Subject: Two-seat electric air taxi, built to order

Hello,

We are a small firm that builds aircraft to order, about five a year, each for a single customer. We need a two-seat electric passenger multicopter. The first ones will fly demonstration hops over closed sites.

It carries 300 kg, 150 kg on each seat. Our permit covers 750 kg at take-off, so it may weigh 450 kg empty. Customers ask for half an hour in the air. If that can't be had within the mass, keep the mass and tell us plainly what we get.

It must go through a hangar door 3.5 m wide and 2.0 m high and stand in a 6 m bay. Two people push it there, sideways too. Brushing a wall at walking pace must not bring the wall to the blades. The cabin should stay level when it moves off and cruises.

Losing one motor or one battery must not bring it down. If everything fails, the occupants need a last way to the ground, and they must be able to cut all power themselves. It has to take a 2.5 g landing at full load. The belts should hold both people at 9 g forward.

It works outdoors from 0 to 35 °C, in showers. Our ground chargers are for 400 V batteries and give up to 500 V DC. Two people should be able to change a battery without taking the seats out.

We aim to build each one for 250,000 euros, with no more than 30,000 euros of tooling before the first. Processes and suppliers are up to you.

Regards

---

**What half an hour would weigh**

I check lift and strength at the permit's 750 kg. My opening budget is 340 kg empty. The pieces add up to about 424 kg without cables, so I allow 443 kg, and about 743 kg laden.

At 690 kg I estimate 75 N m a motor at 2,950 rpm with eight rotors, which is 23 kW each and 185 kW in all. Half an hour of that takes 93 kWh, or 116 kWh if I use 80% of the charge. Power cells give about 210 Wh/kg (1.6 kWh in 7.6 kg), so the cells alone would weigh 550 kg. That is more than the whole craft may weigh empty. I keep the mass, fit 26 kWh and report the shortfall.

**Where eight rotors fit**

Rotors above the cabin lose on the door's height. Heads come to about 1.4 m, a coaxial pair in its frame is 0.48 m tall, and with 0.3 m between them that makes 2.2 m. Eight single rotors, four a side, would need less power. But four 1.42 m discs take 5.7 m of the 6 m bay before gaps and guards, and they put blades beside both seats, where people climb in. So I stack them: four pairs, two ahead of the cabin and two behind. The price is that each lower rotor works in the upper one's wash.

The propellers are 56 inch (1,422 mm). A 1.59 m rotor would fill the door and save about a tenth of the power. I prefer the 165 mm that is left on each side, because a craft on castors wanders.

Each pair sits in an upright hoop of 41.3 mm tube. One motor hangs from the top, one stands on the bottom, and the propellers turn between them, 112 mm apart and in opposite senses. A single arm to two back-to-back motors would be simpler, but the blades need a fence anyway, and the hoop carries it. A bent tube closes the outside, 43 mm beyond the tips.

Direct drive suits these speeds. Hover at 750 kg takes 82 N m against a rated 88, and there is no reducer to fail. Thrust goes with speed squared, so 3,700 rpm gives (3,700/2,950)² = 1.57 times 690 kg, or 1.45 times 750 kg.

**Losing a battery without tipping**

One battery per corner would be the shortest wiring, but its loss would drop that corner. Instead each of four isolated packs feeds an upper and a lower motor at opposite corners, which turn against each other. Six rotors still lift 0.75 × 1.45 = 1.09 times 750 kg. They then need 109 N m each, above the continuous rating and below the 150 N m peak, so the craft must land at once.

Every motor has its own controller. Either of two flight boards can fly the craft alone. Each pack's contactor is held through its own pole of the stop button and of the key, so one broken lead costs one pack. The guarded button cuts every drive, in flight too. A ballistic parachute rated for 750 kg sits behind the seats, and the first travel of its handle stops the rotors.

**Going forward level**

A multicopter normally tips to move off. Two ducted fans behind the shoulders push instead. At 11 kW through 0.118 m² each gives at most (4 × 1.2 × 0.118 × 11,000²)^⅓ = 410 N. A grille in each mouth keeps hands from the blades and takes about a seventh of that, so the craft gains about 0.9 m/s². Open propellers there would turn beside people's heads. A small fixed wing with end plates sits at the tail.

**A frame for five a year**

The tooling limit rules out moulded carbon structure. The frame is 6061 tube in stock inch sizes, sawn, notched or bent, and TIG-welded in a jig. Beside a weld I count on 125 MPa. Two rails a side, 230 mm apart, join the front and rear hoops. If they carried all the bending alone, 1,839 N × 1.65 m / 0.23 m = 13.2 kN on 205 mm² gives 64 MPa in hover and 93 MPa at full thrust. Sills, spine and keels share that load.

Plates and brackets are laser-cut. The white skins and the fan cowls are vacuum-formed ASA. Laminating would take hours of handwork on each piece, while seven forms make all fourteen skins. Forming asks for draft, 3° on the cowls and 4° on the hoop covers. ASA grows more than aluminium, so the screws pass 9 mm holes under nylon washers and leave 2 mm of play.

The motors' carriers and bells are turned and milled, and their wound stators and magnet rings are bought. So are the propellers, wheels, seats, controllers and cell modules.

**Floor, castors and cables**

The packs fill the floor frame, under the footboards and seats. Each has 108 cells in series, 400 V nominal and 454 V full, which suits the chargers. A pack weighs about 36 kg and hangs on four screws, so two people lower it and slide it out under the sill.

Each leg ends in a twin-wheel castor that swivels all round. A 2.5 g landing puts 4.6 kN on each. With 78 mm of trail the 30 mm king pin sees 4,600 × 78 / 2,630 = 136 MPa. Its 1.2 mm fillet raises that about 2.2 times, to 300 MPa, against a yield strength of some 500 for 7075-T6. Drag on a braked castor comes on top and has still to be worked out.

Pack feeds run in clamps under the seat beams to controllers on the two bulkheads. From there the lift motors' leads go round the legs and are tied along the hoops.

**Building it**

Cabin, sides and hoops are welded first. The two motor plates of a hoop go in last, bolted to one mandrel, so that the shafts line up. The legs are bored after welding. Each rotor is balanced with its shaft and magnets in place. Controllers, packs, castors and seats follow, then motors, and the skins and the wing last.

**Check against the brief**

- Payload 300 kg: lift is 1.45 times 750 kg by estimate, but hover takes 82 of the motors' rated 88 N m, which is too close to trust an estimate; to be tested on a thrust stand.
- Empty mass 450 kg: about 443 kg with cables; to be weighed. The changes that are still asked for from here on must fit in the last 7 kg. The steel beam for the belts alone takes 3.5 of them; if the rest is too little, the wing and the white skins come off. The model that follows doesn't have these changes yet, and they hold up its release.
- Half an hour: missed by far. At 690 kg two motors draw 130 A from a pack, and 80% of 16 Ah lasts 5.9 minutes. At 750 kg it is 5.2. With the fans at full power throughout, the rear packs last only 263 s, or 4.4 minutes.
- Door and bay: met, at 3.17 m wide, 1.67 m high and 5.04 m long, against 3.5, 2.0 and 6 m.
- Pushed by two, sideways too: the castors allow it; to be tested. They have no brakes, so it is chocked on a slope. Two castors must get brakes that also lock the swivel and are set before take-off, for landings with no one there to chock it.
- Wall contact: to be tested.
- Level cruise: to be tested. 22 kW of fans will not make it fast.
- One motor or battery lost: 1.09 times the weight by estimate in air at 20 °C, but only 1.09 × 293 / 308 = 1.04 at 35 °C; to be tested. How much of that the steering needs must be worked out before release. With a pack lost at 750 kg, each of the others gives about 130 A × 40.5 kW / 23.2 kW = 227 A. Three strings of cells a module would give only 210 A continuously, so each has four, for 210 × 4 / 3 = 280 A. The fourth adds 32 kg in all and makes a pack a 36 kg lift for two. It also makes modules and trays 78 mm / 3 = 26 mm taller. As cables fill the room above, the packs hang that much lower, on sleeves under the sills' ledges.
- Last way down: parachute fitted, but it can't open in time from a few metres up. I estimate about 154 MPa in the frame at a 4 g opening, so tubes will bend. Those that it loads must be at least 154 / 125 = 1.23 times as strong, and pass a pull test. The seats need crushable mounts and must rise by the stroke of these, as they clear the front beam by under 20 mm. People fly no higher than drop tests of these allow until the parachute opens from there.
- Cutting all power: met. The button cuts every drive, and the key the avionics too.
- 2.5 g landing: to be tested. Each wheel sees 750 kg × 2.5 / 8 = 234 kg, too much for the usual 150 kg wheel, so I take reinforced ones rated for 250 kg. In the frame I estimate 104 MPa, and the limit is reached at 3 g. It needs a drop test with the castors' brakes set.
- Belts at 9 g: missed. The shoulder belts put 1.47 kN m on the harness rail's 2,214 mm³, or 664 MPa as a simple beam. It bends for good and needs a back stay behind each seat. The lap belts put 1.62 kN m on the middle beam's 9,588 mm³, or 169 MPa, which is also over the 125 beside its welds. They also pull upward at 34°, which adds 1.62 kN m × tan 34° / 7,043 mm³ = 155 MPa and makes 324. This beam must become a steel tube of the same size, bolted in, with a yield strength over 400 MPa, which adds 3.5 kg. Where the back stays end, and how the beam is bolted to its posts, has still to be worked out.
- 0 to 35 °C: to be measured on a hot day and a cold one. At 0 °C the cells' resistance rises, and whether their voltage still gives enough speed with a pack lost isn't worked out yet. With three strings a module, the cells would just reach their limit of 80 °C in hover at 750 kg. The rear packs also feed the fans, and at full fan power throughout they would reach about 88 °C. With four strings and the fans at full power, 4.6 kW × 263 s / 30.4 kg at 1 kJ/kg K gives 40 K, or 75 °C, at 750 kg. Round holes at the spine cover's ends would allow 26 K either side of the fitting temperature, which strong sun may exceed. They are slots 14 mm long, and the next holes then set the limit, at 44 K.
- Showers: the bearings and the packs' live parts are sealed and the packs drain downward, but the lift motors' windings are open to the rain; to be tested.
- Chargers: the voltage is met, at 454 V of the 500 that they give. The inlet has a separate circuit for each pack, so the charger's plug and outputs must be matched to it.
- Battery change: laid out for two people; to be tried. The craft is rolled back for the front pack and forward for the rear one, so that the castors trail clear, and the height sensor comes off before the pack above it.
- Cost: not costed. Stock tube, laser-cut plate, formed skins and bought drives serve it. Before release, the craft must be priced against 250,000 euros, and the seven forms, the jigs and the mandrel against the 30,000 for tooling.

Other weak spots are mine too. People step over an 800 mm side rail, so the craft needs a two-tread stool with a hand rail, which the ground crew sets beside it and takes away before take-off. It isn't in the model yet. After a landing away from the crew, people must climb down without it, so each side frame also needs a fixed tread. The roof diagonals pass close to a tall passenger's head and want padding and a mock-up with the seats raised. Fatigue of the stays' welds under the propellers' hub moments needs a strain survey in flight.

design.py (build123d, millimetres) builds the pieces and their assembly, and ends with product, the parts list, where each made piece names the folder of its shop programs. Its other words: bodies: what moves as one, the first standing still; joins: how the copies of a body hold; joints: a tree, each at 0 in the pose drawn; rolls: how it runs on the floor; cables: drawn only; order: each copy with the way it comes from, and how far; show: about six seconds of the product at work; along: threaded on before the wire is fixed; carries: the load of its use; yearly: how many are made in a year; spec: the ratings, loads, sizes and flows of such a product; drives: what moves each axis; tools: tool points with their payload; balances: it walks, flies, swims or balances; tolerances: datums, sizes and fits that matter, by piece. Part 1 of 5:

FILE: design.py
"""Two-seat electric air taxi: a welded tube frame, four coaxial pairs of lift rotors and two ducted cruise fans.

The origin lies on the floor amid the legs. The nose points to -x, the left side to -y.
"""

import functools
import math
from types import SimpleNamespace

from build123d import *


# ---- Stock: 6061 tube as (outside diameter, wall), and sheet
LEG_TUBE = (44.45, 4.5)
BOW_D = 41.275
UPPER_TUBE, LOWER_TUBE = (BOW_D, 3.2), (BOW_D, 5)
FLOOR_TUBE = (38.1, 2)
RAIL_D = 34.925
RAIL_TUBE, A_LEG_TUBE, BACKBONE_TUBE = (RAIL_D, 2), (RAIL_D, 3), (RAIL_D, 5)
STUB_TUBE = (31.75, 4)
GUARD_TUBE, ROLL_TUBE, RING_TUBE = [(31.75, wall) for wall in (2.5, 3.5, 1.6)]
CHORD_TUBE = (28.575, 2.5)
STAY_TUBE = (28.575, 1.6)
STRUT_TUBE, DIAGONAL_TUBE = [(25.4, wall) for wall in (2.5, 1.6)]
LIGHT_TUBE, SLIM_TUBE = [(22.225, wall) for wall in (2.5, 1.6)]
BRACE_TUBE = (19.05, 2)
BAR_TUBE = (15.875, 1.2)
LATTICE_TUBE = (12.7, 2)
NOTCH_PLAY = 25.4 / 64  # the hole saw is one size over the tube that it notches for
SEAM = 0.1  # root gap beside welded plates
CASE_T, SKIN_T, TAB_T, LUG_T, PLATE_T, MOUNT_T = 1.21, 1.9, 3.04, 4.76, 6.35, 9.53
M4_HOLE, M5_HOLE, M6_HOLE, M8_HOLE, M10_HOLE = 4.5, 5.5, 6.6, 9, 10.5
M6_WIDE_HOLE = 7.4  # where the mating holes lie in different pieces of the welded frame

# ---- Rotor stations: front left, front right, rear left, rear right
CORNERS = [(-1, -1), (-1, 1), (1, -1), (1, 1)]
SIDES = [-1, 1]
ROTOR_X, ROTOR_Y = 1650, 755
HOOP_HALF, HOOP_TOP, HOOP_JOINT, HOOP_BOTTOM = 825, 930, 700, 488
HOOP_IN, HOOP_OUT = ROTOR_X - HOOP_HALF, ROTOR_X + HOOP_HALF
UPPER_BOW = [(-HOOP_HALF, HOOP_JOINT), (-HOOP_HALF, 885), (-375, HOOP_TOP), (305, HOOP_TOP), (HOOP_HALF, 860), (HOOP_HALF, HOOP_JOINT)]
LOWER_BOW = [(-HOOP_HALF, HOOP_JOINT), (-HOOP_HALF, 538), (-395, HOOP_BOTTOM), (395, HOOP_BOTTOM), (HOOP_HALF, 538), (HOOP_HALF, HOOP_JOINT)]
BOW_RADII = [100, 1500, 1500, 100]
MOUNT_RISE = 40  # from a hoop's centre line to the face that its motor sits on
MOUNT_TUBE, MOUNT_D = (76.2, 3.2), 142
GUARD_Y, GUARD_Z, GUARD_FOOT_Z, GUARD_KINK_Y, GUARD_CHAMFER_X = 1525, 680, 640, 880, 2140
GUARD_RADII = [130, 330, 480, 130]

# ---- Cabin
LEG_X, LEG_Y, LEG_BOTTOM, LEG_TOP = 900, 545, 290, 830
FLOOR_Z, MID_RAIL_Z, CROSS_RAIL_Z, TOP_RAIL_Z = 318, 570, 590, 800
STUB_Z = (655, 745)
SIDE_DIAGONALS = [(-560, -1), (-400, 1), (220, -1), (420, 1)]  # foot on the mid rail, and the way it leans
DIAGONAL_RUN = 220
SPUR_X, SPUR_Y, SPUR_END, SIDE_BRACE_X = 300, 595, 620, 780
BEAM_X, BEAM_Z, BEAM_HALF = (-255, 255, 655), 470, 590
BEAM_W, BEAM_H, BEAM_WALL, SEAT_BEAM_WALL = 63.5, 38.1, 2, 3
SEAT_STAY_Z, SEAT_STAY_RUN = 445, 125  # they take the pull of the lap belts
FOOT_RAIL_X, FOOT_POST_X, FOOTBOARD_X, FOOTBOARD_W, FOOTBOARD_SCREWS = -835, -735, (-730, -525), 200, (120, 2 * LEG_Y)
FOOTBOARD_T = 2.28
LEDGE_L, LEDGE_W = 50, 30  # tabs on the sills, under which the packs hang

# ---- Spine, keels, roof and tail
KEEL = [(LEG_X, FLOOR_Z), (1620, 365), (HOOP_OUT, 545), (HOOP_OUT, HOOP_JOINT)]
KEEL_RADII, TAIL_KEEL_X = [1000, 110], 1580
ROOF_X, ROOF_Z, ROOF_NODE_HALF = 150, 1338, 75
SPINE = [(-HOOP_OUT, HOOP_JOINT), (-HOOP_OUT, 842), (-2200, 962), (-1600, 1172), (-1000, 1278), (-250, ROOF_Z), (ROOF_X, ROOF_Z)]
SPINE_RADII = [80, 1500, 2500, 3000, 3000]
POST_X, NOSE_STRUT_Z, TAIL_STRUT_Z, V_STRUT_X = 1495, 1105, 1045, 1535
KEEL_BRACE_X = (1130, 1010)  # on the keel, on the hoop
A_LEG_Y, NOSE_STAY_Z, NOSE_STAY_X, ROOF_STAY_Z, ROOF_STAY_Y = 230, 1175, 2320, 1045, 42
ROLL_FOOT_X, ROLL_KINK_Z, ROLL_CORNER_Y, ROLL_RADII = 770, 875, 315, [65, 100, 100, 65]
ROLL_NODE_Z, ROOF_DIAGONAL_Y = 1255, 48
TAIL_RIDGE_Z = 1292  # where the two ridges leave the roll hoop; the parachute fires up between them
LONG_STAY_X, TAIL_STAY_X, TAIL_STAY_Y, DROP_STRUT_X = 2150, 2360, 45, (1360, 1560)
LATTICE_Z, LATTICE_FOOT_Y, LATTICE_RUN = (640, 772), (60, 695), 300

# ---- Cruise fans
DUCT_X, DUCT_Y, DUCT_Z = 800, 720, 1380  # the widest section
DUCT_R, DUCT_MOUTH_X, DUCT_EXIT_X = 290, 620, 1100
COWL_BANDS, COWL_BLEND = (28, 20), 120  # how far the nose and the tail cowl run on from the widest section, and the radius there
LINER_R, LINER_X = 210, (632, 1102)  # bore, and its two ends
LIP_R, LIP_COVE, LIP_MIDDLE, DUCT_STRUT_Y, COWL_NOTCH_D = 11, 4, 228, 690, 52
SCOOPS, SCOOP_X, SCOOP_R, SCOOP_DEPTH = 8, 915, 34, 11
BAND_W, BAND_T, BAND_PLAY, BAND_ARC = 24, 0.91, 0.8, 256  # the strip behind the seam of the cowls
EXIT_PLAY, TAPE_W = 1, 6  # round the liner's end, filled by foam tape
GUSSET_SIDE = 85
GRILLE_PITCH, GRILLE_BAR, GRILLE_SPOKES, GRILLE_RIM = 20, 2, 12, 3
FAN_FACE_X, HUB_TUBE, HUB_L = 900, (146.05, 2.2), 95
VANES, VANE_CHORD, VANE_THICK, VANE_WALL, VANE_X = 5, 80, 18, 1.5, 920
FAN_D, FAN_BLADES, FAN_PITCH = 414, 7, 480
FAN_CHORDS = [(64, 34, 9), (100, 50, 7), (150, 52, 5), (FAN_D / 2 - 1.5, 44, 3)]
SPINNER_L, SPINNER_TIP, SPINNER_GRIP, SPINNER_TAP, FAN_SPIGOT_EXTRA = 90, 22, 8, 15, 22
TAIL_CONE_L, TAIL_CONE_TIP, CONE_LIP, CONE_PLAY, CONE_PORT_D, PRINT_WALL = 95, 60, 12, 0.5, 13, 2
CONDUIT_WALL, CONDUIT_OVER = 1, 3  # the sleeve that takes a fan's lead through liner, vane and hub

# ---- Motors: z runs from the mounting face toward the propeller
LIFT = SimpleNamespace(
    foot_d=136, foot_h=12, pilot_d=70, circle=120, screw=8, neck_d=84, neck_top=24, seat_d=208, stator_d=252, stack=(38, 78), overhang=7, teeth=36, poles=42, magnet_t=4,
    yoke_d=272, bell_d=280, skirt=26, roof=90, boss_d=96, top=112, bearing=(30, 62, 16), bearing_z=5, recess_d=55, thread=20, head_d=44, spigot_d=25, hub_h=26, hub_circle=75,
    clamp_t=7.94, vents=(8, 60, 126), groove=(65, 2.15), clip=(2, 5.5, 7.3), nut=(30, 16), grip=0.07, shrink=0.03, lead_r=117, lead_d=16, lead_z=-17)
FAN = SimpleNamespace(
    foot_d=118, foot_h=10, pilot_d=56, circle=100, screw=6, neck_d=68, neck_top=22, seat_d=78, stator_d=122, stack=(34, 74), overhang=6, teeth=18, poles=20, magnet_t=2.5,
    yoke_d=138, bell_d=144, skirt=22, roof=86, boss_d=64, top=103, bearing=(20, 42, 12), bearing_z=8, recess_d=37, thread=16, head_d=30, spigot_d=16, hub_h=30, hub_circle=50,
    clamp_t=4.76, vents=(6, 37, 62), groove=(44.5, 1.85), clip=(1.75, 4.1, 5.9), nut=(24, 16), grip=0.05, shrink=0.02, lead_r=49, lead_d=10, lead_z=-8)
BOLTS, AIR_GAP, BACK_IRON, SHOULDER, PILOT_H, PILOT_PLAY, LEAD_IN = 6, 1, 6, 3, 3, 0.4, 0.5
BEARING_GAP, PRELOAD = 34, 0.1  # between the inner rings; the outer spacer is so much longer
BELL_T, HEAD_T, SPIGOT_H, THREAD_PITCH, RELIEF_W, RELIEF_DEPTH = 5, 4, 18, 1.5, 3, 1.2
SPACER_WALL, SPOKE_W, VENT_CORNER, BOND, SLIP = 3.5, 14, 6, 0.2, 0.04
WEB_T, RIM_T, TUBE_D, WEB_VENTS, WEB_VENT_D, WEB_VENT_R, LEAD_HOLE_D = 4, 4, 74, 6, 44, 73, 14
SHAFT_BORE, SHAFT_BORE_L = 18, 105  # the lift shafts are hollow
KEYWAY_D, KEYWAY_DEPTH = 9.525, 1.5  # a rib in the lift stator's bore lies in this flute of the carrier
YOKE_PINS, YOKE_PIN = 3, (4, 8)  # through the lift bell into its magnet ring
YOKE_PIN_GRIP = 0.02  # the bell is reamed so much under the ISO 2338 m6 pins, and holds them at speed
CASTLE = (28, 10, 4.5)  # DIN 979 M20: crown diameter, height under the slots, slot width
PROP_D, PROP_PITCH, PROP_ANGLE = 1422, 660, 7  # 56 x 26 inch
PROP_CHORDS = [(40, 50, 17), (90, 66, 18), (150, 112, 15), (220, 140, 13), (330, 138, 11), (460, 118, 8), (580, 90, 6), (670, 60, 4), (PROP_D / 2 - 1, 28, 2.5)]  # radius, chord, thickness
BLADE_SECTION = [(0, 0.12), (0.3, 0.68), (1, 0.05)], [(1, -0.05), (0.3, -0.32), (0, -0.12)]  # back and belly, as shares of chord and thickness

COVER_T, SADDLE_H, SADDLE_D, SADDLE_TAP, GLUE = 2, 29, 19.05, 12, 0.1
COVER_HOLE, COVER_SLOT, WIDE_WASHER = 9, 14, (5.3, 15, 1.2)  # the plastic grows with heat, and slides under nylon washers
SPINE_COVER_HALF, SPINE_COVER_ENDS = 55, [(-2505, 600), (-95, 1290)]
SPINE_COVER_DEPTHS = [(0, 18), (110, 18), (330, 42), (1150, 48), (1750, 66), (3000, 66)]  # along the spine, and how far the rim hangs under the crown
SPINE_SADDLE_X = [-2300, -1850, -1400, -1000, -600, -200]
HOOP_COVER_END, HOOP_COVER_RIM, HOOP_COVER_CROWN, HOOP_COVER_ROUND, HOOP_COVER_BAND, COVER_DRAFT = 765, 16, 27, 14, 27, 4
BLISTER_Z, BLISTER_R, BLISTER_HALF, BLISTER_SKIRT = 872, 100, 340, [(-225, 925), (-135, 870), (135, 870), (225, 925)]
HOOP_SADDLE_X, RAIL_NOTCH_D = [-690, -260, 260, 690], 41
POD_X, POD_Y, POD_DEPTH, DISH_RIM = 2125, 1533, 46, 6  # blunt end and widest section; a dish is trimmed above that
POD = [(0, 0), (8, 36), (32, 64), (90, 85), (200, 92), (370, 89), (570, 73), (730, 49), (840, 24), (874, 12), (885, 0)]  # along it, and half its height
POD_SADDLE_X, POD_SHEET = (1830, 1540), 2.36  # at its crown, a pod keeps the thickness of its sheet
CAP_X, CAP_H = 235, 80
CAP = [(0, 0), (4, 26), (18, 45), (60, 55), (140, 52), (230, 33), (300, 15), (328, 7), (335, 0)]  # from its blunt rear end, and half its width
CAP_SADDLE_X, GNSS_X, GNSS_D, GNSS_H, GNSS_HOLES, CAP_LEAD, CAP_GROMMET_D = (-20, 60), 112, 74, 22, 58, (45, -20), 12
SCREEN_T, SCREEN_HALF, SCREEN_Z, SCREEN_SHOULDER, SCREEN_TOP_HALF, SCREEN_TAB_Y = 3, 490, (600, 1040), 930, 260, 400
SCREEN_TAB_L, SCREEN_BOLT_RISE = 60, 36

# ---- Wing, lamp, aerials, parachute
WING_X, WING_Z, WING_CHORD, WING_THICK, WING_WALL, WING_HALF = 2315, 1112, 170, 24, 2, 680
WING_PORTS, WING_PORT_Z, PORT_D = (35, 105), 10, 3.4
END_PLATE = [(2290, 1176), (2310, 1105), (2410, 1080), (2475, 975), (2520, 1060), (2540, 1187)]
WING_STAY_Y, WING_BOLTS = 625, [(2402, 1094), (2432, 1094)]
WING_STAY = [(2160, 916), (2290, 916), (2447, 1035), (2447, 1108), (2387, 1108), (2372, 1045), (2160, 948)]
WING_STAY_WINDOWS = [[(2200, 951), (2262, 942), (2350, 1020)], [(2268, 929), (2286, 929), (2431, 1040), (2384, 1034)], [(2389, 1049), (2433, 1054), (2433, 1078), (2396, 1078)]]
LAMP_X, LAMP_Z, LAMP_HALF, LAMP_W, LAMP_H, LAMP_BRACKET_Y = 765, 1444, 325, 44, 44, 240
LAMP_LUG_Z, LAMP_HOLES = 1412, 22
ANTENNA_X, ANTENNA_Y, ANTENNA_TOP = -795, 180, 1545
CHUTE, CHUTE_Z, CHUTE_HOLES, CHUTE_FOOT, CHUTE_LID = (180, 320, 320), 1065, (160, 200), (26, 25), 30
SLING_W, SLING_T, SLING_TAIL, SLING_Z = 20, 4, 18, (772, 1233)  # the bridle's loops round the front legs and the roll hoop
HANDLE_X, HANDLE_Z, HANDLE_HOLES = 215, 1300, 24
LIDAR_X, LIDAR, LIDAR_FOOT, LIDAR_HOLES, BRIDGE = 190, (150, 90, 44), (28, 80, 16), 60, (44, 14)
DISPLAY_X, DISPLAY, DISPLAY_JAW, DISPLAY_HOLES, DISPLAY_SLIT = -690, (36, 76, 56), (24, 50, 18), 38, 1

# ---- Castors
TYRE_D, TYRE_W, RIM_D, RIM_W, WHEEL_HUB, WHEEL_Y, TRAIL = 254, 80, 100, 55, 70, 66, 78
AXLE_D, AXLE_THREAD, AXLE_THREAD_L, AXLE_SPACER_D, WHEEL_SEAT, WASHER_T = 20, 16, 22, 28, 42, 3
SWIVEL_W, SWIVEL_Z, SWIVEL_NOSE, SWIVEL_BOSS = 44.45, (132, 222), 28, 22
BUSH = (30, 34, 26, 42, 2)  # bore, outside, length, flange, flange thickness
LEG_BORE, LEG_BORE_L, PIN_BORE, PIN_BORE_L, PIN_FILLET = 36, 120, 20, 110, 1.2
PIN_COLLAR, PIN_COLLAR_H, PIN_NECK_D, PIN_TOP, PIN_BOLT_Z, PIN_THREAD, PIN_THREAD_L, PIN_PLAY, BUSH_PLAY = 48, 8, 34, 405, 380, 20, 21, 0.15, 0.08

# ---- Seats
SEAT_Y, SEAT_T, SEAT_MOUNT, SEAT_BOLTS = 300, 28, 220, [(-325, 545), (70, 552)]
SEAT_ROWS = [((-565, 815), (-556, 850), 200), ((-495, 735), (-480, 892), 235), ((-405, 622), (-385, 845), 242), ((-280, 555), (-275, 765), 240),
             ((-100, 548), (-125, 730), 235), ((95, 592), (30, 755), 235), ((235, 735), (145, 835), 245), ((315, 875), (215, 950), 270),
             ((362, 960), (305, 1000), 255), ((412, 1040), (382, 1060), 155), ((475, 1140), (450, 1155), 130)]  # middle of the cushion, rim of the bolster, half width
BELT_SLOT = (362, 935, 34)  # x, z and width of the two slots in the back
SEAT_FOOT_W, SEAT_FOOT_X, SEAT_SCREW_X, SEAT_SCREW_OUT = 38, (-360, 253), (-255, 238), 24
SEAT_WEB = [(-360, 60), (-290, 60), (-200, 50), (20, 70), (120, 70), (253, 35)]  # the brackets' upper edge
BELT_Y, BELT_W, BELT_T, BELT_LIFT, BUCKLE = 70, 50, 3, 22, (-20, 618)
LAP_Y, LAP_SLOT = 130, (100, 603, 20)  # the lap belts, and x, z and width of their slots
BELT_SLEEVE_TUBE, BELT_SLEEVE_HOLE, BELT_SLEEVE_Z = (15.875, 2.5), 16, 23  # welded through the middle beam, so that the belts' bolts can't crush it
CONSOLE_H, CONSOLE_ENDS, CONSOLE_W, KEY_X, STOP_X, PANEL_HOLE = 205, (-75, 145), 74, -50, 55, 22.3
KEYPAD_X, KEYPAD, KEYPAD_HOLES, KEYPAD_KEY = 118, (44, 70, 16), 44, 17
STOP_GUARD_D, STOP_GUARD_H, STOP_GUARD_T, STOP_GUARD_GAP = 64, 43, 1.2, 30

# ---- Batteries, controllers and avionics
PACK_X, PACK, LID_LIP, LID_SCREW_Y = (-630, -210, 210, 630), (390, 970, 130), 22, (-380, 0, 380)
LUG_X, LUG_Y, LUG_HOLES, LUG_EDGE, PACK_DROP = 150, 468, 26, 13, 26  # the packs hang so far under their ledges
MODULE, MODULE_Y = (360, 150, 104), (-307, -153, 153, 307)
PACK_UNITS = {"Pack contactor": (-140, (100, 130, 126)), "Pack manager": (-25, (90, 140, 30)), "Pack supply": (70, (60, 130, 30)), "Pack fuse": (150, (60, 140, 45))}  # place along x, and size
SOCKETS = {"left": (25, -44), "right": (-25, 44), "light": (-25, -44), "charge": (25, 44), "loop": (25, 0), "bus": (-25, 0)}  # on the contactor unit
UNIT_HOLES, UNIT_TAP, OUTLET_D, OUTLET_TOP, MODULE_POLE, POLE_H, GASKET_T = 80, 11, 22, 150, 160, 14, 5
PACK_FAN, PACK_FAN_Y, PACK_FAN_HOLES = (80, 25), 426, 71.5
VENT_D, VENT_RINGS, VENT_PITCH, VENT_Z = 10, ((42, 10), (68, 16)), 18, (26, 44, 62)  # air comes in amid the long walls, and leaves under the fans, where water drains too
LID_PLAY, LID_TOP, LID_SCREW_Z = 0.2, 1.8, 13  # a lid rests on its bends, so its top lies a little higher
CLAMP, CLAMP_PITCH, POWER_D = (30, 53, 26), 29, 17  # twin clamps hang the lift motors' feeds under the beams
CONTROLLER, CONTROLLER_HOLES, CONTROLLER_Z, CONTROLLER_FINS, INLET_D, INLET_Z = (130, 180, 50), (100, 150), 470, 11, 26, -11
INLET_L, OUTLET_Z, FIN_H, CONTROLLER_PLATE_HALF, BUS_SOCKET_D, BUS_SOCKET_Z = 14, 28, 16, 505, 14, (62, 36)
CONTROLLER_Y = {-1: [-425, -275, 275, 425], 1: [-425, -275, -125, 125, 275, 425]}
CHARGE_Z, CHARGE_PLATE_W, CHARGE_FLANGE, CHARGE_HOLES, CHARGE_D, CHARGE_BACK, EARTH = 445, 80, (70, 70, 14), (52, 52), 40, 28, (0, -70)
BAY, BAY_X, BAY_SCREWS, BAY_LID_Y, GROMMET_D = (420, 760, 90), 468, (273, 655), (-300, 300), 40
BAY_SCREW_Y, GROMMET_Z = 350, 36
BAY_UNITS = {"Converter": (-260, (180, 140, 55)), "Backup battery": (260, (150, 100, 65))}  # place along y, and size
BOARD, BOARD_Y, BOARD_HOLES, STANDOFF_H = (120, 90, 1.6), (-60, 60), (110, 80), 8
BOARD_PLUGS = {"converter": (-10, -38), "backup": (10, 38), "bus 1": (-52, 27.5), "bus 2": (-52, 10), "bus 3": (-52, -7.5), "link": (-52, -26),
               "bus 4": (52, 27), "controllers": (52, 5), "lamp": (52, -14), "parachute": (52, -28)}
RIVET_NUT_HOLE, RIVET_NUT_HEAD, STANDOFF_HOLE = 9, 0.6, 4.2
CLINCH = {4: (5.4, 7.9, 2), 6: (8.7, 11, 4)}  # hole, body and height, by thread
BOOT_T = 1.5  # rubber over the stub where a lift winding's leads leave
PHASE_D, TIE_W, TIE_T, TIE_HEAD, TIE_REACH, TIE_Z = 18, 7.6, 1.6, (11.8, 7.6, 12), (190, 500), 715  # a lift motor's lead, and its ties on the hoop

# ---- Split pin of the castle nuts
SPLIT_HOLE = 4  # the cross hole
SPLIT_PIN_D = 3.6  # diameter over both legs
SPLIT_PIN_L = 32  # length from the eye's foot to the end of the short leg
SPLIT_PIN_C = 7.1  # width of the eye
SPLIT_PIN_B = 8  # height of the eye
SPLIT_PIN_A = 4  # the long leg beyond the short one
SPLIT_PIN_BEND, SPLIT_PIN_SPREAD = 2.2, 80  # radius and angle of each leg's bend

# ---- Master key switch
KEY_SWITCH_BEZEL = 30  # bezel diameter
KEY_SWITCH_RIM = 9  # bezel height above the panel
KEY_SWITCH_FACE = 19  # diameter of the turning part in the bezel
KEY_SWITCH_TALL = 42  # highest point above the panel
KEY_SWITCH_DRAWN = 45
KEY_SWITCH_PANEL = 2  # panel thickness that the nut is drawn for
KEY_SWITCH_DEPTH = 45  # depth behind the panel's front, without wires
KEY_SWITCH_BLOCKS = 5  # contact blocks side by side
KEY_SWITCH_LUG = 1.2  # depth of the lug in the panel hole's notch
KEY_SWITCH_NOTCH = (3.2, 12.95)  # width of the panel hole's notch, and its end from the centre

# ---- Emergency stop button
STOP_BUTTON_D = 22  # threaded body in the hole
STOP_BUTTON_COLLAR = 29.5  # collar diameter
STOP_BUTTON_COLLAR_H = 11  # collar height
STOP_BUTTON_HEAD = 40  # mushroom head diameter
STOP_BUTTON_HEAD_H = 19  # head height
STOP_BUTTON_RISE = 39  # head's top above the panel
STOP_BUTTON_TRAVEL = 5  # travel to the latch
STOP_BUTTON_PANEL = 2  # panel thickness that it is drawn for
STOP_BUTTON_MAX_PANEL = 6  # thickest panel
STOP_BUTTON_NUT = 29  # fixing ring diameter
STOP_BUTTON_NUT_H = 6  # fixing ring height
STOP_BUTTON_DEEP = 47  # depth behind the panel's front
STOP_BUTTON_BLOCK_W = 10  # width of one contact block
STOP_BUTTON_BLOCK_L = 38  # length of the contact blocks
STOP_BUTTON_BLOCKS = 4  # contact blocks side by side
STOP_BUTTON_SCREW = 5.5  # head of a terminal screw, turned from behind

# ---- Worked out from the above
PACK_Z = FLOOR_Z - LUG_T / 2
BEAM_TOP = BEAM_Z + BEAM_H + RIVET_NUT_HEAD
LINER_OUT = LINER_R + SKIN_T
DUCT_EXIT_R = LINER_OUT + EXIT_PLAY + COVER_T
BAND_R = DUCT_R - COVER_T - BAND_PLAY
RING_R = LINER_OUT + SEAM + RING_TUBE[0] / 2
SCREEN_X = -LEG_X - RAIL_D / 2 - SEAM - LUG_T
CAP_Z = ROOF_Z + SADDLE_H
LEDGE_Y = LEG_Y - LEG_TUBE[0] / 2 - SEAM - LEDGE_W / 2
HUB_X, LEAD_X = FAN_FACE_X + PLATE_T, VANE_X + 25
VANE_L = LINER_R - HUB_TUBE[0] / 2 - 3 * SEAM
ANTENNA_Z = TOP_RAIL_Z + RAIL_D / 2 + SEAM + LUG_T
BESIDE = (BOW_D + PHASE_D) / 2 + 0.5  # from a tube's centre line to that of a lead on it
SCREEN_TABS = [(s * SCREEN_TAB_Y, z) for s in SIDES for z in (CROSS_RAIL_Z, TOP_RAIL_Z)]
PIN_COLLAR_Z, PIN_STEP_Z = SWIVEL_Z[1] + BUSH[4], SWIVEL_Z[0] - BUSH[4] - 0.3
AXLE_STEP = WHEEL_Y + WHEEL_HUB / 2 - 1
AXLE_SPACER = (AXLE_D + 0.2, AXLE_SPACER_D, WHEEL_Y - WHEEL_HUB / 2 - SWIVEL_W / 2)
FOOT_RAIL_L, FOOTBOARD_SPAN = BEAM_X[0] - BEAM_W / 2 - SEAM - FOOT_RAIL_X, 2 * LEG_Y - BEAM_W - 10
SEAT_SCREWS = [(x, sy * SEAT_Y + hand * (SEAT_MOUNT + SEAT_SCREW_OUT)) for sy in SIDES for hand in SIDES for x in SEAT_SCREW_X]
BAY_FLOOR_SCREWS = [(x, s * BAY_SCREW_Y) for x in BAY_SCREWS for s in SIDES]
FOOT_SCREWS = [(x + i * FOOTBOARD_SCREWS[0] / 2, s * FOOTBOARD_SCREWS[1] / 2) for s in SIDES for x in FOOTBOARD_X for i in SIDES]
BEAM_SCREWS = SEAT_SCREWS + BAY_FLOOR_SCREWS
BEAM_NUTS = [[(x - middle, y) for x, y in BEAM_SCREWS if abs(x - middle) < BEAM_W / 2] for middle in BEAM_X]
FOOT_RAIL_NUTS = [(0, x - FOOT_RAIL_X - FOOT_RAIL_L / 2) for x, y in FOOT_SCREWS if y > 0]
FAN_LANE, LOWER_LANE, UPPER_LANE = CONTROLLER_Y[1][3:]
CLAMP_Y = [(LOWER_LANE, UPPER_LANE), *[(-LOWER_LANE, LOWER_LANE, UPPER_LANE)] * 2]  # under each beam
BEAM_BOLT_Y = [[], [sy * SEAT_Y + s * LAP_Y for sy in SIDES for s in SIDES], []]
BEAM_WALLS = [SEAT_BEAM_WALL, SEAT_BEAM_WALL, BEAM_WALL]
ANCHOR_X, ANCHOR_Z = BEAM_X[1] - BEAM_W / 2 - BELT_T, BEAM_Z + BELT_SLEEVE_Z
SPLIT_DROP = WASHER_T + CASTLE[1] + CASTLE[2] / 2  # from a castle nut's washer seat to its split pin
STANDOFFS = [(i * BOARD_HOLES[0] / 2, y + j * BOARD_HOLES[1] / 2) for y in BOARD_Y for i in SIDES for j in SIDES]
BASE = (Align.CENTER, Align.CENTER, Align.MIN)
HANG = (Align.CENTER, Align.CENTER, Align.MAX)


# ================================================================ Frame layout

class Tube:
    """A frame tube: its centre line runs through points, bent to radii, and its ends are notched to the tubes that it lands on."""

    def __init__(self, size, points, radii=(), onto=()):
        self.d, self.wall = size
        self.points, self.radii = [Vector(p) for p in points], list(radii)
        self.notches = [self.notch_for(host) for host in onto]

    def notch_for(self, host):
        """The notch in the nearer end, set so that the tube seats in it to half of its play."""
        end, before = min(self.points[:2], self.points[:-3:-1], key=lambda pair: host.distance(pair[0]))
        start, stop, d = host.notch(end)
        way = (stop - start).normalized()
        home = way.cross(end - before).cross(way).normalized() * NOTCH_PLAY / 4
        return start + home, stop + home, d

    @functools.cached_property
    def bends(self):
        """Each bend's first point, centre, axis and angle."""
        bends = []
        for a, b, c, radius in zip(self.points, self.points[1:], self.points[2:], self.radii):
            before, after = (b - a).normalized(), (c - b).normalized()
            angle, axis = before.get_angle(after), before.cross(after).normalized()
            first = b - before * radius * math.tan(math.radians(angle / 2))
            bends.append((first, first + axis.cross(before) * radius, axis, angle))
        return bends

    @staticmethod
    def round(bend, share):
        """The point that lies so far round a bend."""
        first, centre, axis, angle = bend
        turn = math.radians(angle * share)
        return centre + (first - centre) * math.cos(turn) + axis.cross(first - centre) * math.sin(turn)

    @functools.cached_property
    def line(self):
        """The centre line, as short chords: their ends, middle and half length."""
        line = [self.points[0], *(self.round(bend, k / 40) for bend in self.bends for k in range(41)), self.points[-1]]
        return [(a, b, tuple((a + b) / 2), (b - a).length / 2) for a, b in zip(line, line[1:])]

    def at(self, axis, value, nth=0):
        """The point of the centre line whose X, Y or Z has this value."""
        hits = [(a, b, getattr(a, axis), getattr(b, axis)) for a, b, *_ in self.line]
        return [a + (b - a) * ((value - u) / (v - u)) for a, b, u, v in hits if min(u, v) <= value < max(u, v)][nth]

    def nearest(self, point):
        """The point of the centre line next to this one, and its direction there."""
        spot = tuple(point)
        near = sorted(self.line, key=lambda chord: math.dist(spot, chord[2]) - chord[3])[:6]
        feet = [(a + (b - a) * min(max((point - a).dot(b - a) / (b - a).dot(b - a), 0), 1), b - a) for a, b, *_ in near]
        foot, way = min(feet, key=lambda f: (f[0] - point).length)
        return foot, way.normalized()

    def distance(self, point):
        return (self.nearest(point)[0] - point).length

    def notch(self, point, reach=140):
        """The hole saw's way, from and to, and its size, for a tube that lands here."""
        foot, way = self.nearest(point)
        if (foot - self.points[0]).length < 1:
            return foot + way * reach, foot, self.d + NOTCH_PLAY
        return foot - way * reach, foot + way * reach * ((foot - self.points[-1]).length > 1), self.d + NOTCH_PLAY

    def moved(self, change):
        twin = Tube((self.d, self.wall), [change(p) for p in self.points], self.radii)
        twin.notches = [(change(a), change(b), d) for a, b, d in self.notches]
        return twin

    def flip(self, sx=1, sy=1):
        return self.moved(lambda p: Vector(sx * p.X, sy * p.Y, p.Z))

    def shift(self, x=0, y=0, z=0):
        return self.moved(lambda p: p + Vector(x, y, z))

    @functools.cached_property
    def plane(self):
        """The piece's own axes: z along the first straight, x toward the first bend or the most slanted notch."""
        way = (self.points[1] - self.points[0]).normalized()
        slanted = sorted(((b - a).normalized() for a, b, _ in self.notches), key=lambda v: -round(abs(v.dot(way)), 4))
        toward = self.points[2] - self.points[1] if self.radii else slanted[0] if slanted else Vector(1, 0, 0)
        return Plane(self.points[0], x_dir=toward - way * toward.dot(way), z_dir=way)

    @property
    def place(self):
        return Location(self.plane)

    @property
    def own(self):
        return self.moved(self.plane.to_local_coords)


def upright(points, x=0, y=0, sx=1):
    """Points of a side view, set in the plane at y."""
    return [(x + sx * u, y, z) for u, z in points]


def between(size, a, b, *hosts):
    return Tube(size, [a, b], onto=hosts)


# The right side (+y) is laid out; the left is its mirror image.
UPPER = {sx: Tube(UPPER_TUBE, upright(UPPER_BOW, sx * ROTOR_X, ROTOR_Y), BOW_RADII) for sx in SIDES}
LOWER = {sx: Tube(LOWER_TUBE, upright(LOWER_BOW, sx * ROTOR_X, ROTOR_Y), BOW_RADII) for sx in SIDES}
LEG = Tube(LEG_TUBE, [(LEG_X, LEG_Y, LEG_BOTTOM), (LEG_X, LEG_Y, LEG_TOP)])
FLOOR_RAIL = between(FLOOR_TUBE, (LEG_X, -LEG_Y, FLOOR_Z), (LEG_X, LEG_Y, FLOOR_Z), LEG, LEG.flip(sy=-1))
CROSS_RAIL = between(RAIL_TUBE, (LEG_X, -LEG_Y, TOP_RAIL_Z), (LEG_X, LEG_Y, TOP_RAIL_Z), LEG, LEG.flip(sy=-1))
SILL = between(LEG_TUBE, (-LEG_X, LEG_Y, FLOOR_Z), (LEG_X, LEG_Y, FLOOR_Z), LEG, LEG.flip(-1), FLOOR_RAIL, FLOOR_RAIL.flip(-1))
STUB = between(STUB_TUBE, (LEG_X, LEG_Y, STUB_Z[0]), (HOOP_IN, ROTOR_Y, STUB_Z[0]), LEG, LOWER[1])
HARNESS_RAIL = between(A_LEG_TUBE, *CROSS_RAIL.points, LEG, LEG.flip(sy=-1))
SEAT_POST = between(A_LEG_TUBE, (0, LEG_Y, FLOOR_Z), (0, LEG_Y, BEAM_Z), SILL)
SEAT_STAY = between(STUB_TUBE, (0, LEG_Y, SEAT_STAY_Z), (SEAT_STAY_RUN, LEG_Y, FLOOR_Z), SEAT_POST, SILL)
SPUR = between(STUB_TUBE, (SPUR_X, LEG_Y, FLOOR_Z), (SPUR_X, SPUR_END, FLOOR_Z), SILL)

TOP_RAIL = between(RAIL_TUBE, UPPER[-1].at("Z", TOP_RAIL_Z, -1), UPPER[1].at("Z", TOP_RAIL_Z), UPPER[-1], UPPER[1])
MID_RAIL = between(CHORD_TUBE, LOWER[-1].at("Z", MID_RAIL_Z, -1), LOWER[1].at("Z", MID_RAIL_Z), LOWER[-1], LOWER[1])
SIDE_DIAGONAL = between(DIAGONAL_TUBE, (0, ROTOR_Y, MID_RAIL_Z), (DIAGONAL_RUN, ROTOR_Y, TOP_RAIL_Z), MID_RAIL, TOP_RAIL)
SIDE_BRACE = between(LIGHT_TUBE, (SPUR_X, SPUR_Y, FLOOR_Z), (SIDE_BRACE_X, ROTOR_Y, MID_RAIL_Z), SPUR, MID_RAIL)
MOUNT_STUB = between(MOUNT_TUBE, (ROTOR_X, ROTOR_Y, HOOP_BOTTOM), (ROTOR_X, ROTOR_Y, HOOP_BOTTOM + MOUNT_RISE - MOUNT_T), LOWER[1])
GUARD = Tube(GUARD_TUBE, [(HOOP_OUT, ROTOR_Y, GUARD_FOOT_Z), (HOOP_OUT, GUARD_KINK_Y, GUARD_Z), (GUARD_CHAMFER_X, GUARD_Y, GUARD_Z),
                          (HOOP_IN, GUARD_Y, GUARD_Z), (HOOP_IN, GUARD_KINK_Y, GUARD_Z), (HOOP_IN, ROTOR_Y, GUARD_FOOT_Z)], GUARD_RADII)
GUARD.notches = [LOWER[1].notch(end) for end in (GUARD.points[0], GUARD.points[-1])]

NOSE_KEEL = Tube(RAIL_TUBE, upright(KEEL, sx=-1), KEEL_RADII, [FLOOR_RAIL.flip(-1)])
TAIL_KEEL = between(RAIL_TUBE, (LEG_X, 0, FLOOR_Z), Tube(RAIL_TUBE, upright(KEEL[:2])).at("X", TAIL_KEEL_X), FLOOR_RAIL)
V_STRUT = between(STRUT_TUBE, TAIL_KEEL.at("X", V_STRUT_X), LOWER[1].at("X", V_STRUT_X), TAIL_KEEL, LOWER[1])
KEEL_BRACE = between(BRACE_TUBE, TAIL_KEEL.at("X", KEEL_BRACE_X[0]), LOWER[1].at("X", KEEL_BRACE_X[1]), TAIL_KEEL, LOWER[1])
ROOF_NODE = Tube(LEG_TUBE, [(ROOF_X, -ROOF_NODE_HALF, ROOF_Z), (ROOF_X, ROOF_NODE_HALF, ROOF_Z)])
SPINE_TUBE = Tube(BACKBONE_TUBE, upright(SPINE), SPINE_RADII, [ROOF_NODE])
NOSE_POST = between(STRUT_TUBE, NOSE_KEEL.at("X", -POST_X), SPINE_TUBE.at("X", -POST_X), NOSE_KEEL, SPINE_TUBE)
NOSE_STRUT = between(SLIM_TUBE, (-POST_X, 0, NOSE_STRUT_Z), UPPER[-1].at("X", -POST_X), NOSE_POST, UPPER[-1])
A_LEG = between(A_LEG_TUBE, (-LEG_X, A_LEG_Y, TOP_RAIL_Z), SPINE_TUBE.at("X", -LEG_X), CROSS_RAIL.flip(-1), SPINE_TUBE)
A_LEG_LEFT = between(A_LEG_TUBE, (-LEG_X, -A_LEG_Y, TOP_RAIL_Z), A_LEG.points[1], CROSS_RAIL.flip(-1), SPINE_TUBE, A_LEG)
NOSE_STAY = between(STAY_TUBE, A_LEG.at("Z", NOSE_STAY_Z), UPPER[-1].at("X", -NOSE_STAY_X), A_LEG, UPPER[-1])
ROOF_STAY = between(STRUT_TUBE, A_LEG.at("Z", ROOF_STAY_Z), (ROOF_X, ROOF_STAY_Y, ROOF_Z), A_LEG, ROOF_NODE)

ROLL_KINK_X = ROLL_FOOT_X + (LEG_X - ROLL_FOOT_X) * (ROLL_KINK_Z - TOP_RAIL_Z) / (ROOF_Z - TOP_RAIL_Z)
ROLL_HALF = [(ROLL_FOOT_X, ROTOR_Y, TOP_RAIL_Z), (ROLL_KINK_X, ROTOR_Y, ROLL_KINK_Z), (LEG_X, ROLL_CORNER_Y, ROOF_Z)]
ROLL_HOOP = Tube(ROLL_TUBE, ROLL_HALF + [(x, -y, z) for x, y, z in ROLL_HALF[::-1]], ROLL_RADII, [TOP_RAIL, TOP_RAIL.flip(sy=-1)])
CENTRE_POST = between(STRUT_TUBE, (LEG_X, 0, TOP_RAIL_Z), (LEG_X, 0, ROOF_Z), CROSS_RAIL, ROLL_HOOP)
RIDGE = between(STRUT_TUBE, (ROOF_X, 0, ROOF_Z), (LEG_X, 0, ROOF_Z), ROOF_NODE, ROLL_HOOP, CENTRE_POST)
ROOF_DIAGONAL = between(CHORD_TUBE, (ROOF_X, ROOF_DIAGONAL_Y, ROOF_Z), ROLL_HOOP.at("Z", ROLL_NODE_Z), ROOF_NODE, ROLL_HOOP)
LONG_STAY = between(STAY_TUBE, ROLL_HOOP.at("Z", ROLL_NODE_Z), UPPER[1].at("X", LONG_STAY_X), ROLL_HOOP, UPPER[1])
TAIL_TOP = LONG_STAY.at("X", POST_X)
TAIL_BAR = between(STRUT_TUBE, TAIL_TOP, (POST_X, -TAIL_TOP.Y, TAIL_TOP.Z), LONG_STAY, LONG_STAY.flip(sy=-1))
TAIL_POST = between(BRACE_TUBE, TAIL_KEEL.at("X", POST_X), (POST_X, 0, TAIL_TOP.Z), TAIL_KEEL, TAIL_BAR)
TAIL_RIDGE = between(BRACE_TUBE, ROLL_HOOP.at("Z", TAIL_RIDGE_Z), (POST_X, TAIL_STAY_Y, TAIL_TOP.Z), ROLL_HOOP, TAIL_BAR)
TAIL_STAY = between(LIGHT_TUBE, (POST_X, TAIL_STAY_Y, TAIL_TOP.Z), UPPER[1].at("X", TAIL_STAY_X), TAIL_BAR, UPPER[1])
TAIL_STRUT = between(BAR_TUBE, (POST_X, 0, TAIL_STRUT_Z), UPPER[1].at("X", POST_X), TAIL_POST, UPPER[1])
DROP_STRUT = between(BRACE_TUBE, LONG_STAY.at("X", DROP_STRUT_X[0]), UPPER[1].at("X", DROP_STRUT_X[1]), LONG_STAY, UPPER[1])

NOSE_BAR = between(BRACE_TUBE, (-HOOP_OUT, 0, LATTICE_Z[0]), (-HOOP_OUT, ROTOR_Y, LATTICE_Z[0]), NOSE_KEEL, LOWER[-1])
STERN_BAR = between(BRACE_TUBE, (HOOP_OUT, -ROTOR_Y, LATTICE_Z[0]), (HOOP_OUT, ROTOR_Y, LATTICE_Z[0]), LOWER[1], LOWER[1].flip(sy=-1))
LATTICE = between(LATTICE_TUBE, (-HOOP_OUT, LATTICE_FOOT_Y[0], LATTICE_Z[0]), (-HOOP_OUT, LATTICE_FOOT_Y[0] + LATTICE_RUN, LATTICE_Z[1]), NOSE_BAR, NOSE_BAR.shift(z=LATTICE_Z[1] - LATTICE_Z[0]))

DUCT_CENTRE = Vector(DUCT_X, DUCT_Y, DUCT_Z)
DUCT_STRUT_FOOT = ROLL_HOOP.at("Y", DUCT_STRUT_Y)
DUCT_STRUT_LEAN = math.degrees(math.atan2(DUCT_Y - DUCT_STRUT_Y, DUCT_Z - DUCT_STRUT_FOOT.Z))


def ring_chord(angle):
    """A piece of the duct ring's tangent, so many degrees inboard of its lowest point."""
    out = Vector(0, -math.sin(math.radians(angle)), -math.cos(math.radians(angle)))
    return Tube(RING_TUBE, [DUCT_CENTRE + out * RING_R + out.cross(Vector(k * 100, 0, 0)) for k in SIDES])


DUCT_BAR = between(STAY_TUBE, (DUCT_X, RING_R - DUCT_Y, DUCT_Z), (DUCT_X, DUCT_Y - RING_R, DUCT_Z), ring_chord(90), ring_chord(90).flip(sy=-1))
DUCT_STRUT = between(STRUT_TUBE, DUCT_STRUT_FOOT, ring_chord(DUCT_STRUT_LEAN).nearest(DUCT_CENTRE)[0], ROLL_HOOP, ring_chord(DUCT_STRUT_LEAN))


def gusset(sy):
    """The place of the plate in the fork of the roll hoop and a duct strut, and its corners."""
    strut = DUCT_STRUT.flip(sy=sy)
    foot, up, leg = strut.points[0], strut.plane.z_dir, ROLL_HOOP.nearest(strut.points[0])[1] * sy
    plane = Plane(foot, x_dir=up, z_dir=up.cross(leg))
    fork = math.radians(up.get_angle(leg))
    y = strut.d / 2 + SEAM
    tip = Vector((y * math.cos(fork) + ROLL_HOOP.d / 2 + SEAM) / math.sin(fork), y)
    slant = Vector(math.cos(fork), math.sin(fork))
    corners = [tip + Vector(12, 0), tip + Vector(GUSSET_SIDE, 0), tip + slant * GUSSET_SIDE * 1.3, tip + slant * 12]
    return Location(plane.offset(-SKIN_T / 2)), [(p.X, p.Y) for p in corners]


def both(tube):
    """Left and right."""
    return [tube.flip(sy=sy) for sy in SIDES]


def diagonal(tube, hand):
    """The front and the rear copy of a handed tube: rear right and front left are alike (1), and so are the other two (-1)."""
    return [tube.flip(sx, sx * hand) for sx in SIDES]


def lattice_copies():
    inner = LATTICE
    outer = LATTICE.flip(sy=-1).shift(y=sum(LATTICE_FOOT_Y))
    return [t.flip(-sx, sy) for sx, sy in CORNERS for t in (inner, outer)]


# Every copy of every plain frame tube, by its piece's name.
FRAME = {
    "Floor rail": [FLOOR_RAIL.flip(sx) for sx in SIDES],
    "Cross rail": [CROSS_RAIL.flip(sx).shift(z=z - TOP_RAIL_Z) for sx, z in ((-1, CROSS_RAIL_Z), (-1, TOP_RAIL_Z), (1, CROSS_RAIL_Z))],
    "Harness rail": [HARNESS_RAIL],
    "Sill": [SILL.flip(s, s) for s in SIDES],
    "Stub": [STUB.flip(sx, sy).shift(z=z - STUB_Z[0]) for sx, sy in CORNERS for z in STUB_Z],
    "Seat post": [t for x in (*BEAM_X, FOOT_POST_X) for t in both(SEAT_POST.shift(x))],
    "Seat stay": both(SEAT_STAY.shift(BEAM_X[1])),
    "Spur": [SPUR.flip(sx, sy) for sx, sy in CORNERS],
    "Upper bow": [UPPER[sx].flip(sy=sy) for sx, sy in CORNERS],
    "Lower bow": [LOWER[sx].flip(sy=sy) for sx, sy in CORNERS],
    "Top rail": both(TOP_RAIL),
    "Mid rail": both(MID_RAIL),
    "Side diagonal": [SIDE_DIAGONAL.flip(lean, sy).shift(x) for sy in SIDES for x, lean in SIDE_DIAGONALS],
    "Side brace A": diagonal(SIDE_BRACE, 1),
    "Side brace B": diagonal(SIDE_BRACE, -1),
    "Mount stub": [t.flip(sx, sy) for sx, sy in CORNERS for t in (MOUNT_STUB.moved(lambda p: Vector(p.X, p.Y, HOOP_TOP + HOOP_BOTTOM - p.Z)), MOUNT_STUB)],
    "Guard A": diagonal(GUARD, 1),
    "Guard B": diagonal(GUARD, -1),
    "Nose keel": [NOSE_KEEL],
    "Tail keel": [TAIL_KEEL],
    "V strut A": diagonal(V_STRUT, 1),
    "V strut B": diagonal(V_STRUT, -1),
    "Keel brace A": diagonal(KEEL_BRACE, 1),
    "Keel brace B": diagonal(KEEL_BRACE, -1),
    "Roof node": [ROOF_NODE],
    "Spine": [SPINE_TUBE],
    "Nose post": [NOSE_POST],
    "Nose strut": both(NOSE_STRUT),
    "A leg left": [A_LEG_LEFT],
    "A leg right": [A_LEG],
    "Nose stay left": both(NOSE_STAY)[:1],
    "Nose stay right": [NOSE_STAY],
    "Roof stay left": both(ROOF_STAY)[:1],
    "Roof stay right": [ROOF_STAY],
    "Roll hoop": [ROLL_HOOP],
    "Centre post": [CENTRE_POST],
    "Ridge": [RIDGE],
    "Roof diagonal left": both(ROOF_DIAGONAL)[:1],
    "Roof diagonal right": [ROOF_DIAGONAL],
    "Long stay left": both(LONG_STAY)[:1],
    "Long stay right": [LONG_STAY],
    "Tail bar": [TAIL_BAR],
    "Tail post": [TAIL_POST],
    "Tail ridge left": both(TAIL_RIDGE)[:1],
    "Tail ridge right": [TAIL_RIDGE],
    "Tail stay left": both(TAIL_STAY)[:1],
    "Tail stay right": [TAIL_STAY],
    "Tail strut": both(TAIL_STRUT),
    "Drop strut left": both(DROP_STRUT)[:1],
    "Drop strut right": [DROP_STRUT],
    "Nose bar": [t for z in LATTICE_Z for t in both(NOSE_BAR.shift(z=z - LATTICE_Z[0]))],
    "Stern bar": [STERN_BAR.shift(z=z - LATTICE_Z[0]) for z in LATTICE_Z],
    "Lattice": lattice_copies(),
    "Duct bar": [DUCT_BAR],
    "Duct strut left": both(DUCT_STRUT)[:1],
    "Duct strut right": [DUCT_STRUT],
}
LEGS = [LEG.flip(sx, sy) for sx, sy in CORNERS]


# ================================================================ Shapes that several pieces share

def rod(a, b, d):
    a, b = Vector(a), Vector(b)
    return Solid.make_cylinder(d / 2, (b - a).length, Plane(a, z_dir=b - a))


def centre_line(tube):
    with BuildLine() as path:
        here = tube.points[0]
        for bend in tube.bends:
            Line(here, bend[0])
            here = tube.round(bend, 1)
            ThreePointArc(bend[0], tube.round(bend, 0.5), here)
        Line(here, tube.points[-1])
    return path.wire()


def notched(name):
    """The frame tube of this name, along z from its first end."""
    tube = FRAME[name][0].own
    with BuildPart() as part:
        with BuildSketch():
            Circle(tube.d / 2)
            Circle(tube.d / 2 - tube.wall, mode=Mode.SUBTRACT)
        if tube.radii:
            sweep(path=centre_line(tube))
        else:
            extrude(amount=tube.points[1].Z)
        for start, end, d in tube.notches:
            add(rod(start, end, d), mode=Mode.SUBTRACT)
    return part.part


def turned(profile):
    """A solid of revolution about z, from its (diameter, z) corners."""
    with BuildPart() as part:
        with BuildSketch(Plane.XZ):
            with BuildLine():
                Polyline([(d / 2, z) for d, z in profile], close=True)
            make_face()
        revolve(axis=Axis.Z)
    return part.part


def sleeve(bore, d, length, z=0):
    return turned([(bore, z), (d, z), (d, z + length), (bore, z + length)])


def outline(corners, radius):
    """A flat shape with rounded corners."""
    with BuildSketch() as sketch:
        with BuildLine():
            Polyline(corners, close=True)
        make_face()
        fillet(sketch.vertices(), radius)
    face = sketch.face()
    return face if face.normal_at().Z > 0 else -face


def rectangle(length, width, radius=4, at=(0, 0)):
    return outline([(at[0] + i * length / 2, at[1] + j * width / 2) for i, j in ((-1, -1), (1, -1), (1, 1), (-1, 1))], radius)


def grid(length, width, at=(0, 0)):
    return [(at[0] + i * length / 2, at[1] + j * width / 2) for i in SIDES for j in SIDES]


def pair(pitch, across=True):
    return [(0, s * pitch / 2) if across else (s * pitch / 2, 0) for s in SIDES]


def circle_of(d, count=BOLTS, first=30):
    return [(d / 2 * math.cos(math.radians(first + k * 360 / count)), d / 2 * math.sin(math.radians(first + k * 360 / count))) for k in range(count)]


def plate(shape, thickness, holes=(), windows=()):
    """A flat piece on z = 0; holes are (diameter, places)."""
    with BuildPart() as part:
        with BuildSketch():
            add(shape)
            for window in windows:
                add(window, mode=Mode.SUBTRACT)
            for d, places in holes:
                with Locations(*places):
                    Circle(d / 2, mode=Mode.SUBTRACT)
        extrude(amount=thickness)
    return part.part


def folded(corners, thickness, radius):
    """The section of a bent sheet, from the corners of its middle line; radius is the inside one."""
    with BuildSketch() as section:
        with BuildLine():
            FilletPolyline(corners, radius=radius + thickness / 2)
        trace(line_width=thickness)
    return section.sketch

def tray(size, floor_holes=(), wall_holes=()):
    """A box folded from CASE_T sheet, open on top. Wall holes, (diameter, [(y, z)]), go through both walls that face x."""
    length, width, height = size
    edge = 2 * CASE_T  # the bend's outside radius
    with BuildPart() as part:
        for plane, span, run in ((Plane.XZ, length, width), (Plane.YZ, width, length)):
            half = (span - CASE_T) / 2
            with BuildSketch(plane):
                add(folded([(-half, height), (-half, CASE_T / 2), (half, CASE_T / 2), (half, height)], CASE_T, CASE_T))
            extrude(amount=run / 2 - edge - CASE_T, both=True)
        Box(length - 2 * edge, width - 2 * edge, CASE_T, align=BASE)
        for d, places in floor_holes:
            with Locations(*places):
                Cylinder(d / 2, 4 * CASE_T, mode=Mode.SUBTRACT)
        for d, places in wall_holes:
            with BuildSketch(Plane.YZ):
                with Locations(*places):
                    Circle(d / 2)
            extrude(amount=length, both=True, mode=Mode.SUBTRACT)
    return part.part


def channel(width, depth, thickness, span, length, holes):
    """A folded channel along y whose web lies on z = 0; its flanges hang so deep over span, and its flat ends reach to length."""
    half, radius = (width - thickness) / 2, 1.5 * thickness
    with BuildPart() as part:
        with BuildSketch(Plane.XZ):
            add(folded([(-half, -depth), (-half, thickness / 2), (half, thickness / 2), (half, -depth)], thickness, radius))
        extrude(amount=span / 2, both=True)
        Box(width - 2 * (thickness + radius), length, thickness, align=BASE)
        for d, places in holes:
            with Locations(*[(x, y, thickness) for x, y in places]):
                Hole(d / 2, thickness)
    return part.part


def drilled(d, depth, angle):
    """What a drill with this point angle takes out, from z = 0 down."""
    return turned([(0, 0), (d, 0), (d, -depth), (0, -depth - d / 2 / math.tan(math.radians(angle / 2)))])


def key_hole(place):
    """The 22 mm panel hole, with its notch on top."""
    with BuildSketch() as hole:
        with Locations(place):
            Circle(PANEL_HOLE / 2)
            Rectangle(*KEY_SWITCH_NOTCH, align=(Align.CENTER, Align.MIN))
    return hole.face()


def blade(rows, pitch, hand):
    """A twisted blade along x that blows toward -z when it turns about +z (hand 1) or the other way (-1)."""
    sections = []
    for radius, chord, thick in rows:
        angle = min(math.atan2(pitch, 2 * math.pi * radius), math.radians(radius / 5))
        forward, up = Vector(0, hand * math.cos(angle), math.sin(angle)), Vector(0, -hand * math.sin(angle), math.cos(angle))
        back, belly = ([Vector(radius, 0, 0) + forward * (0.4 - u) * chord + up * v * thick for u, v in side] for side in BLADE_SECTION)
        sections.append(Wire([Edge.make_spline(back, parameters=[0, 0.4, 1]), Edge.make_line(back[-1], belly[0]),
                              Edge.make_spline(belly, parameters=[0, 0.6, 1]), Edge.make_line(belly[-1], back[0])]))
    return Solid.make_loft(sections)


def teardrop(rows, depth, grow=0.0):
    """A smooth body along x whose half breadth follows rows and which stands depth high, with a wall of grow round it."""
    squash = depth / max(h for _, h in rows)
    spread = grow * min(1, 0.5 + squash / 2)
    turns = [math.acos(1 - 2 * x / rows[-1][0]) for x, _ in rows]
    ends = [Vector(0, rows[1][1] / turns[1]), Vector(0, -rows[-2][1] / (math.pi - turns[-2]))]
    curve = Edge.make_spline([Vector(row) for row in rows], ends, parameters=turns, scale=False)
    spots = [curve.param_at_point(row) for row in rows[1:-1]]
    points = [(-spread, 0), *(Vector(row) + Vector(0, 0, 1).cross(curve % t) * spread for row, t in zip(rows[1:-1], spots)), (rows[-1][0] + spread, 0)]
    with BuildPart() as body:
        with BuildSketch():
            with BuildLine():
                add(Edge.make_spline([Vector(p) for p in points], ends, parameters=turns, scale=False))
                Line(points[-1], points[0])
            make_face()
        revolve(axis=Axis.X)
    return body.solid().transform_geometry(Matrix([[1, 0, 0, 0], [0, 0, 1, 0], [0, -squash, 0, 1.02 * grow - spread * squash], [0, 0, 0, 1]]))


def pod_form():
    return teardrop(POD, POD_DEPTH - COVER_T)


def cap_form():
    return teardrop(CAP, CAP_H - COVER_T)


# ---- Spine cover: x runs along the chord from its nose, z is the way it leaves the form
SPINE_SAG = 0.05  # the bowed cover bears on a saddle's rim
SPINE_CHORD = Vector(*upright(SPINE_COVER_ENDS)[1]) - Vector(*upright(SPINE_COVER_ENDS)[0])
SPINE_COVER_PLANE = Plane(upright(SPINE_COVER_ENDS)[0], x_dir=SPINE_CHORD, z_dir=SPINE_CHORD.cross(Vector(0, 1, 0)))


def spine_section(y, grow):
    """The spine cover's inside (grow 0) or outside, cut lengthwise at y."""
    start = Vector(-HOOP_OUT, 0, HOOP_JOINT - 160)
    path = centre_line(Tube(RAIL_TUBE, [start, *SPINE_TUBE.points[1:]], SPINE_RADII))
    stations = [0, 60, 120, 180, 220, *range(245, 370, 15), 390, 440, *range(500, 2950, 60)]
    share, points = abs(y) / SPINE_COVER_HALF, []
    for s in stations:
        along = max(s - 160, 0)
        (a, low), (b, high) = next(pair for pair in zip(SPINE_COVER_DEPTHS, SPINE_COVER_DEPTHS[1:]) if along <= pair[1][0])
        depth = low + (high - low) * (1 - math.cos(math.pi * (along - a) / (b - a))) / 2
        slope = 4 * depth * share ** 3 / SPINE_COVER_HALF
        out = path.tangent_at(s / path.length).cross(Vector(0, 1, 0))
        height = SADDLE_H + SPINE_SAG - depth * share ** 4 + grow * math.hypot(1, slope)
        points.append(SPINE_COVER_PLANE.to_local_coords(path.position_at(s / path.length) + out * height + Vector(0, y, 0)))
    heel = Vector(points[-1].X + 20, points[-1].Y, -300)
    return Wire([Edge.make_spline(points, parameters=stations), Edge.make_line(points[-1], heel), Edge.make_line(heel, points[0])])


def spine_form(grow=0.0):
    return Solid.make_loft([spine_section(k * (SPINE_COVER_HALF + 15) / 10, grow) for k in range(-10, 11)])


# ---- Hoop covers: x along the hoop from the motor, y the height above the floor, z outward from the rim
def hoop_outline(grow, skirt):
    """The side view of the upper bow, grown by so much, down to the height of skirt."""
    bow = Tube(UPPER_TUBE, [(x, skirt if z == HOOP_JOINT else z) for x, z in UPPER_BOW], BOW_RADII)
    with BuildSketch() as side:
        with BuildLine():
            add(centre_line(bow))
            Line(bow.points[-1], bow.points[0])
        make_face()
        offset(amount=grow, kind=Kind.INTERSECTION)
    face = side.face()
    return face if face.normal_at().Z > 0 else -face


def hoop_form(grow=0.0, below=0.0):
    """The form of a left hoop cover, with the blister over the motor's plate; it may reach below the rim."""
    slope = math.tan(math.radians(COVER_DRAFT))
    top, crown = HOOP_COVER_RIM + SADDLE_H + grow, HOOP_COVER_CROWN + grow
    sweep_r = (BLISTER_HALF ** 2 + BLISTER_R ** 2) / (2 * BLISTER_R)
    half = math.sqrt((sweep_r + grow) ** 2 - (sweep_r - BLISTER_R) ** 2)
    with BuildPart() as form:
        with BuildSketch(Plane((-HOOP_HALF, HOOP_JOINT, 0), x_dir=(-1, 0, 0), z_dir=(0, 1, 0))) as section:
            Polygon((-60, -below), (crown + below * slope, -below), (crown - top * slope, top), (-60, top), align=None)
            fillet(section.vertices().group_by(Axis.Y)[-1].sort_by(Axis.X)[-1], HOOP_COVER_ROUND + grow)
        sweep(path=centre_line(Tube(UPPER_TUBE, UPPER_BOW, BOW_RADII)))
        extrude(hoop_outline(-50, HOOP_JOINT - 50).moved(Pos(0, 0, -below)), amount=top + below)
        with BuildSketch(Plane((0, BLISTER_Z, -4), x_dir=(1, 0, 0), z_dir=(0, 1, 0))):
            with BuildLine():
                ThreePointArc((-half, 0), (0, BLISTER_R + grow), (half, 0))
                Line((half, 0), (-half, 0))
            make_face()
        revolve(axis=Axis((0, BLISTER_Z, -4), (1, 0, 0)))
    return form.part


def hoop_window():
    """What the router takes out of a hoop cover."""
    with BuildSketch() as window:
        add(hoop_outline(-HOOP_COVER_BAND, HOOP_JOINT - 40))
        add(outline([*BLISTER_SKIRT, (BLISTER_SKIRT[-1][0], HOOP_TOP + 40), (BLISTER_SKIRT[0][0], HOOP_TOP + 40)], 25), mode=Mode.SUBTRACT)
    return window.face()
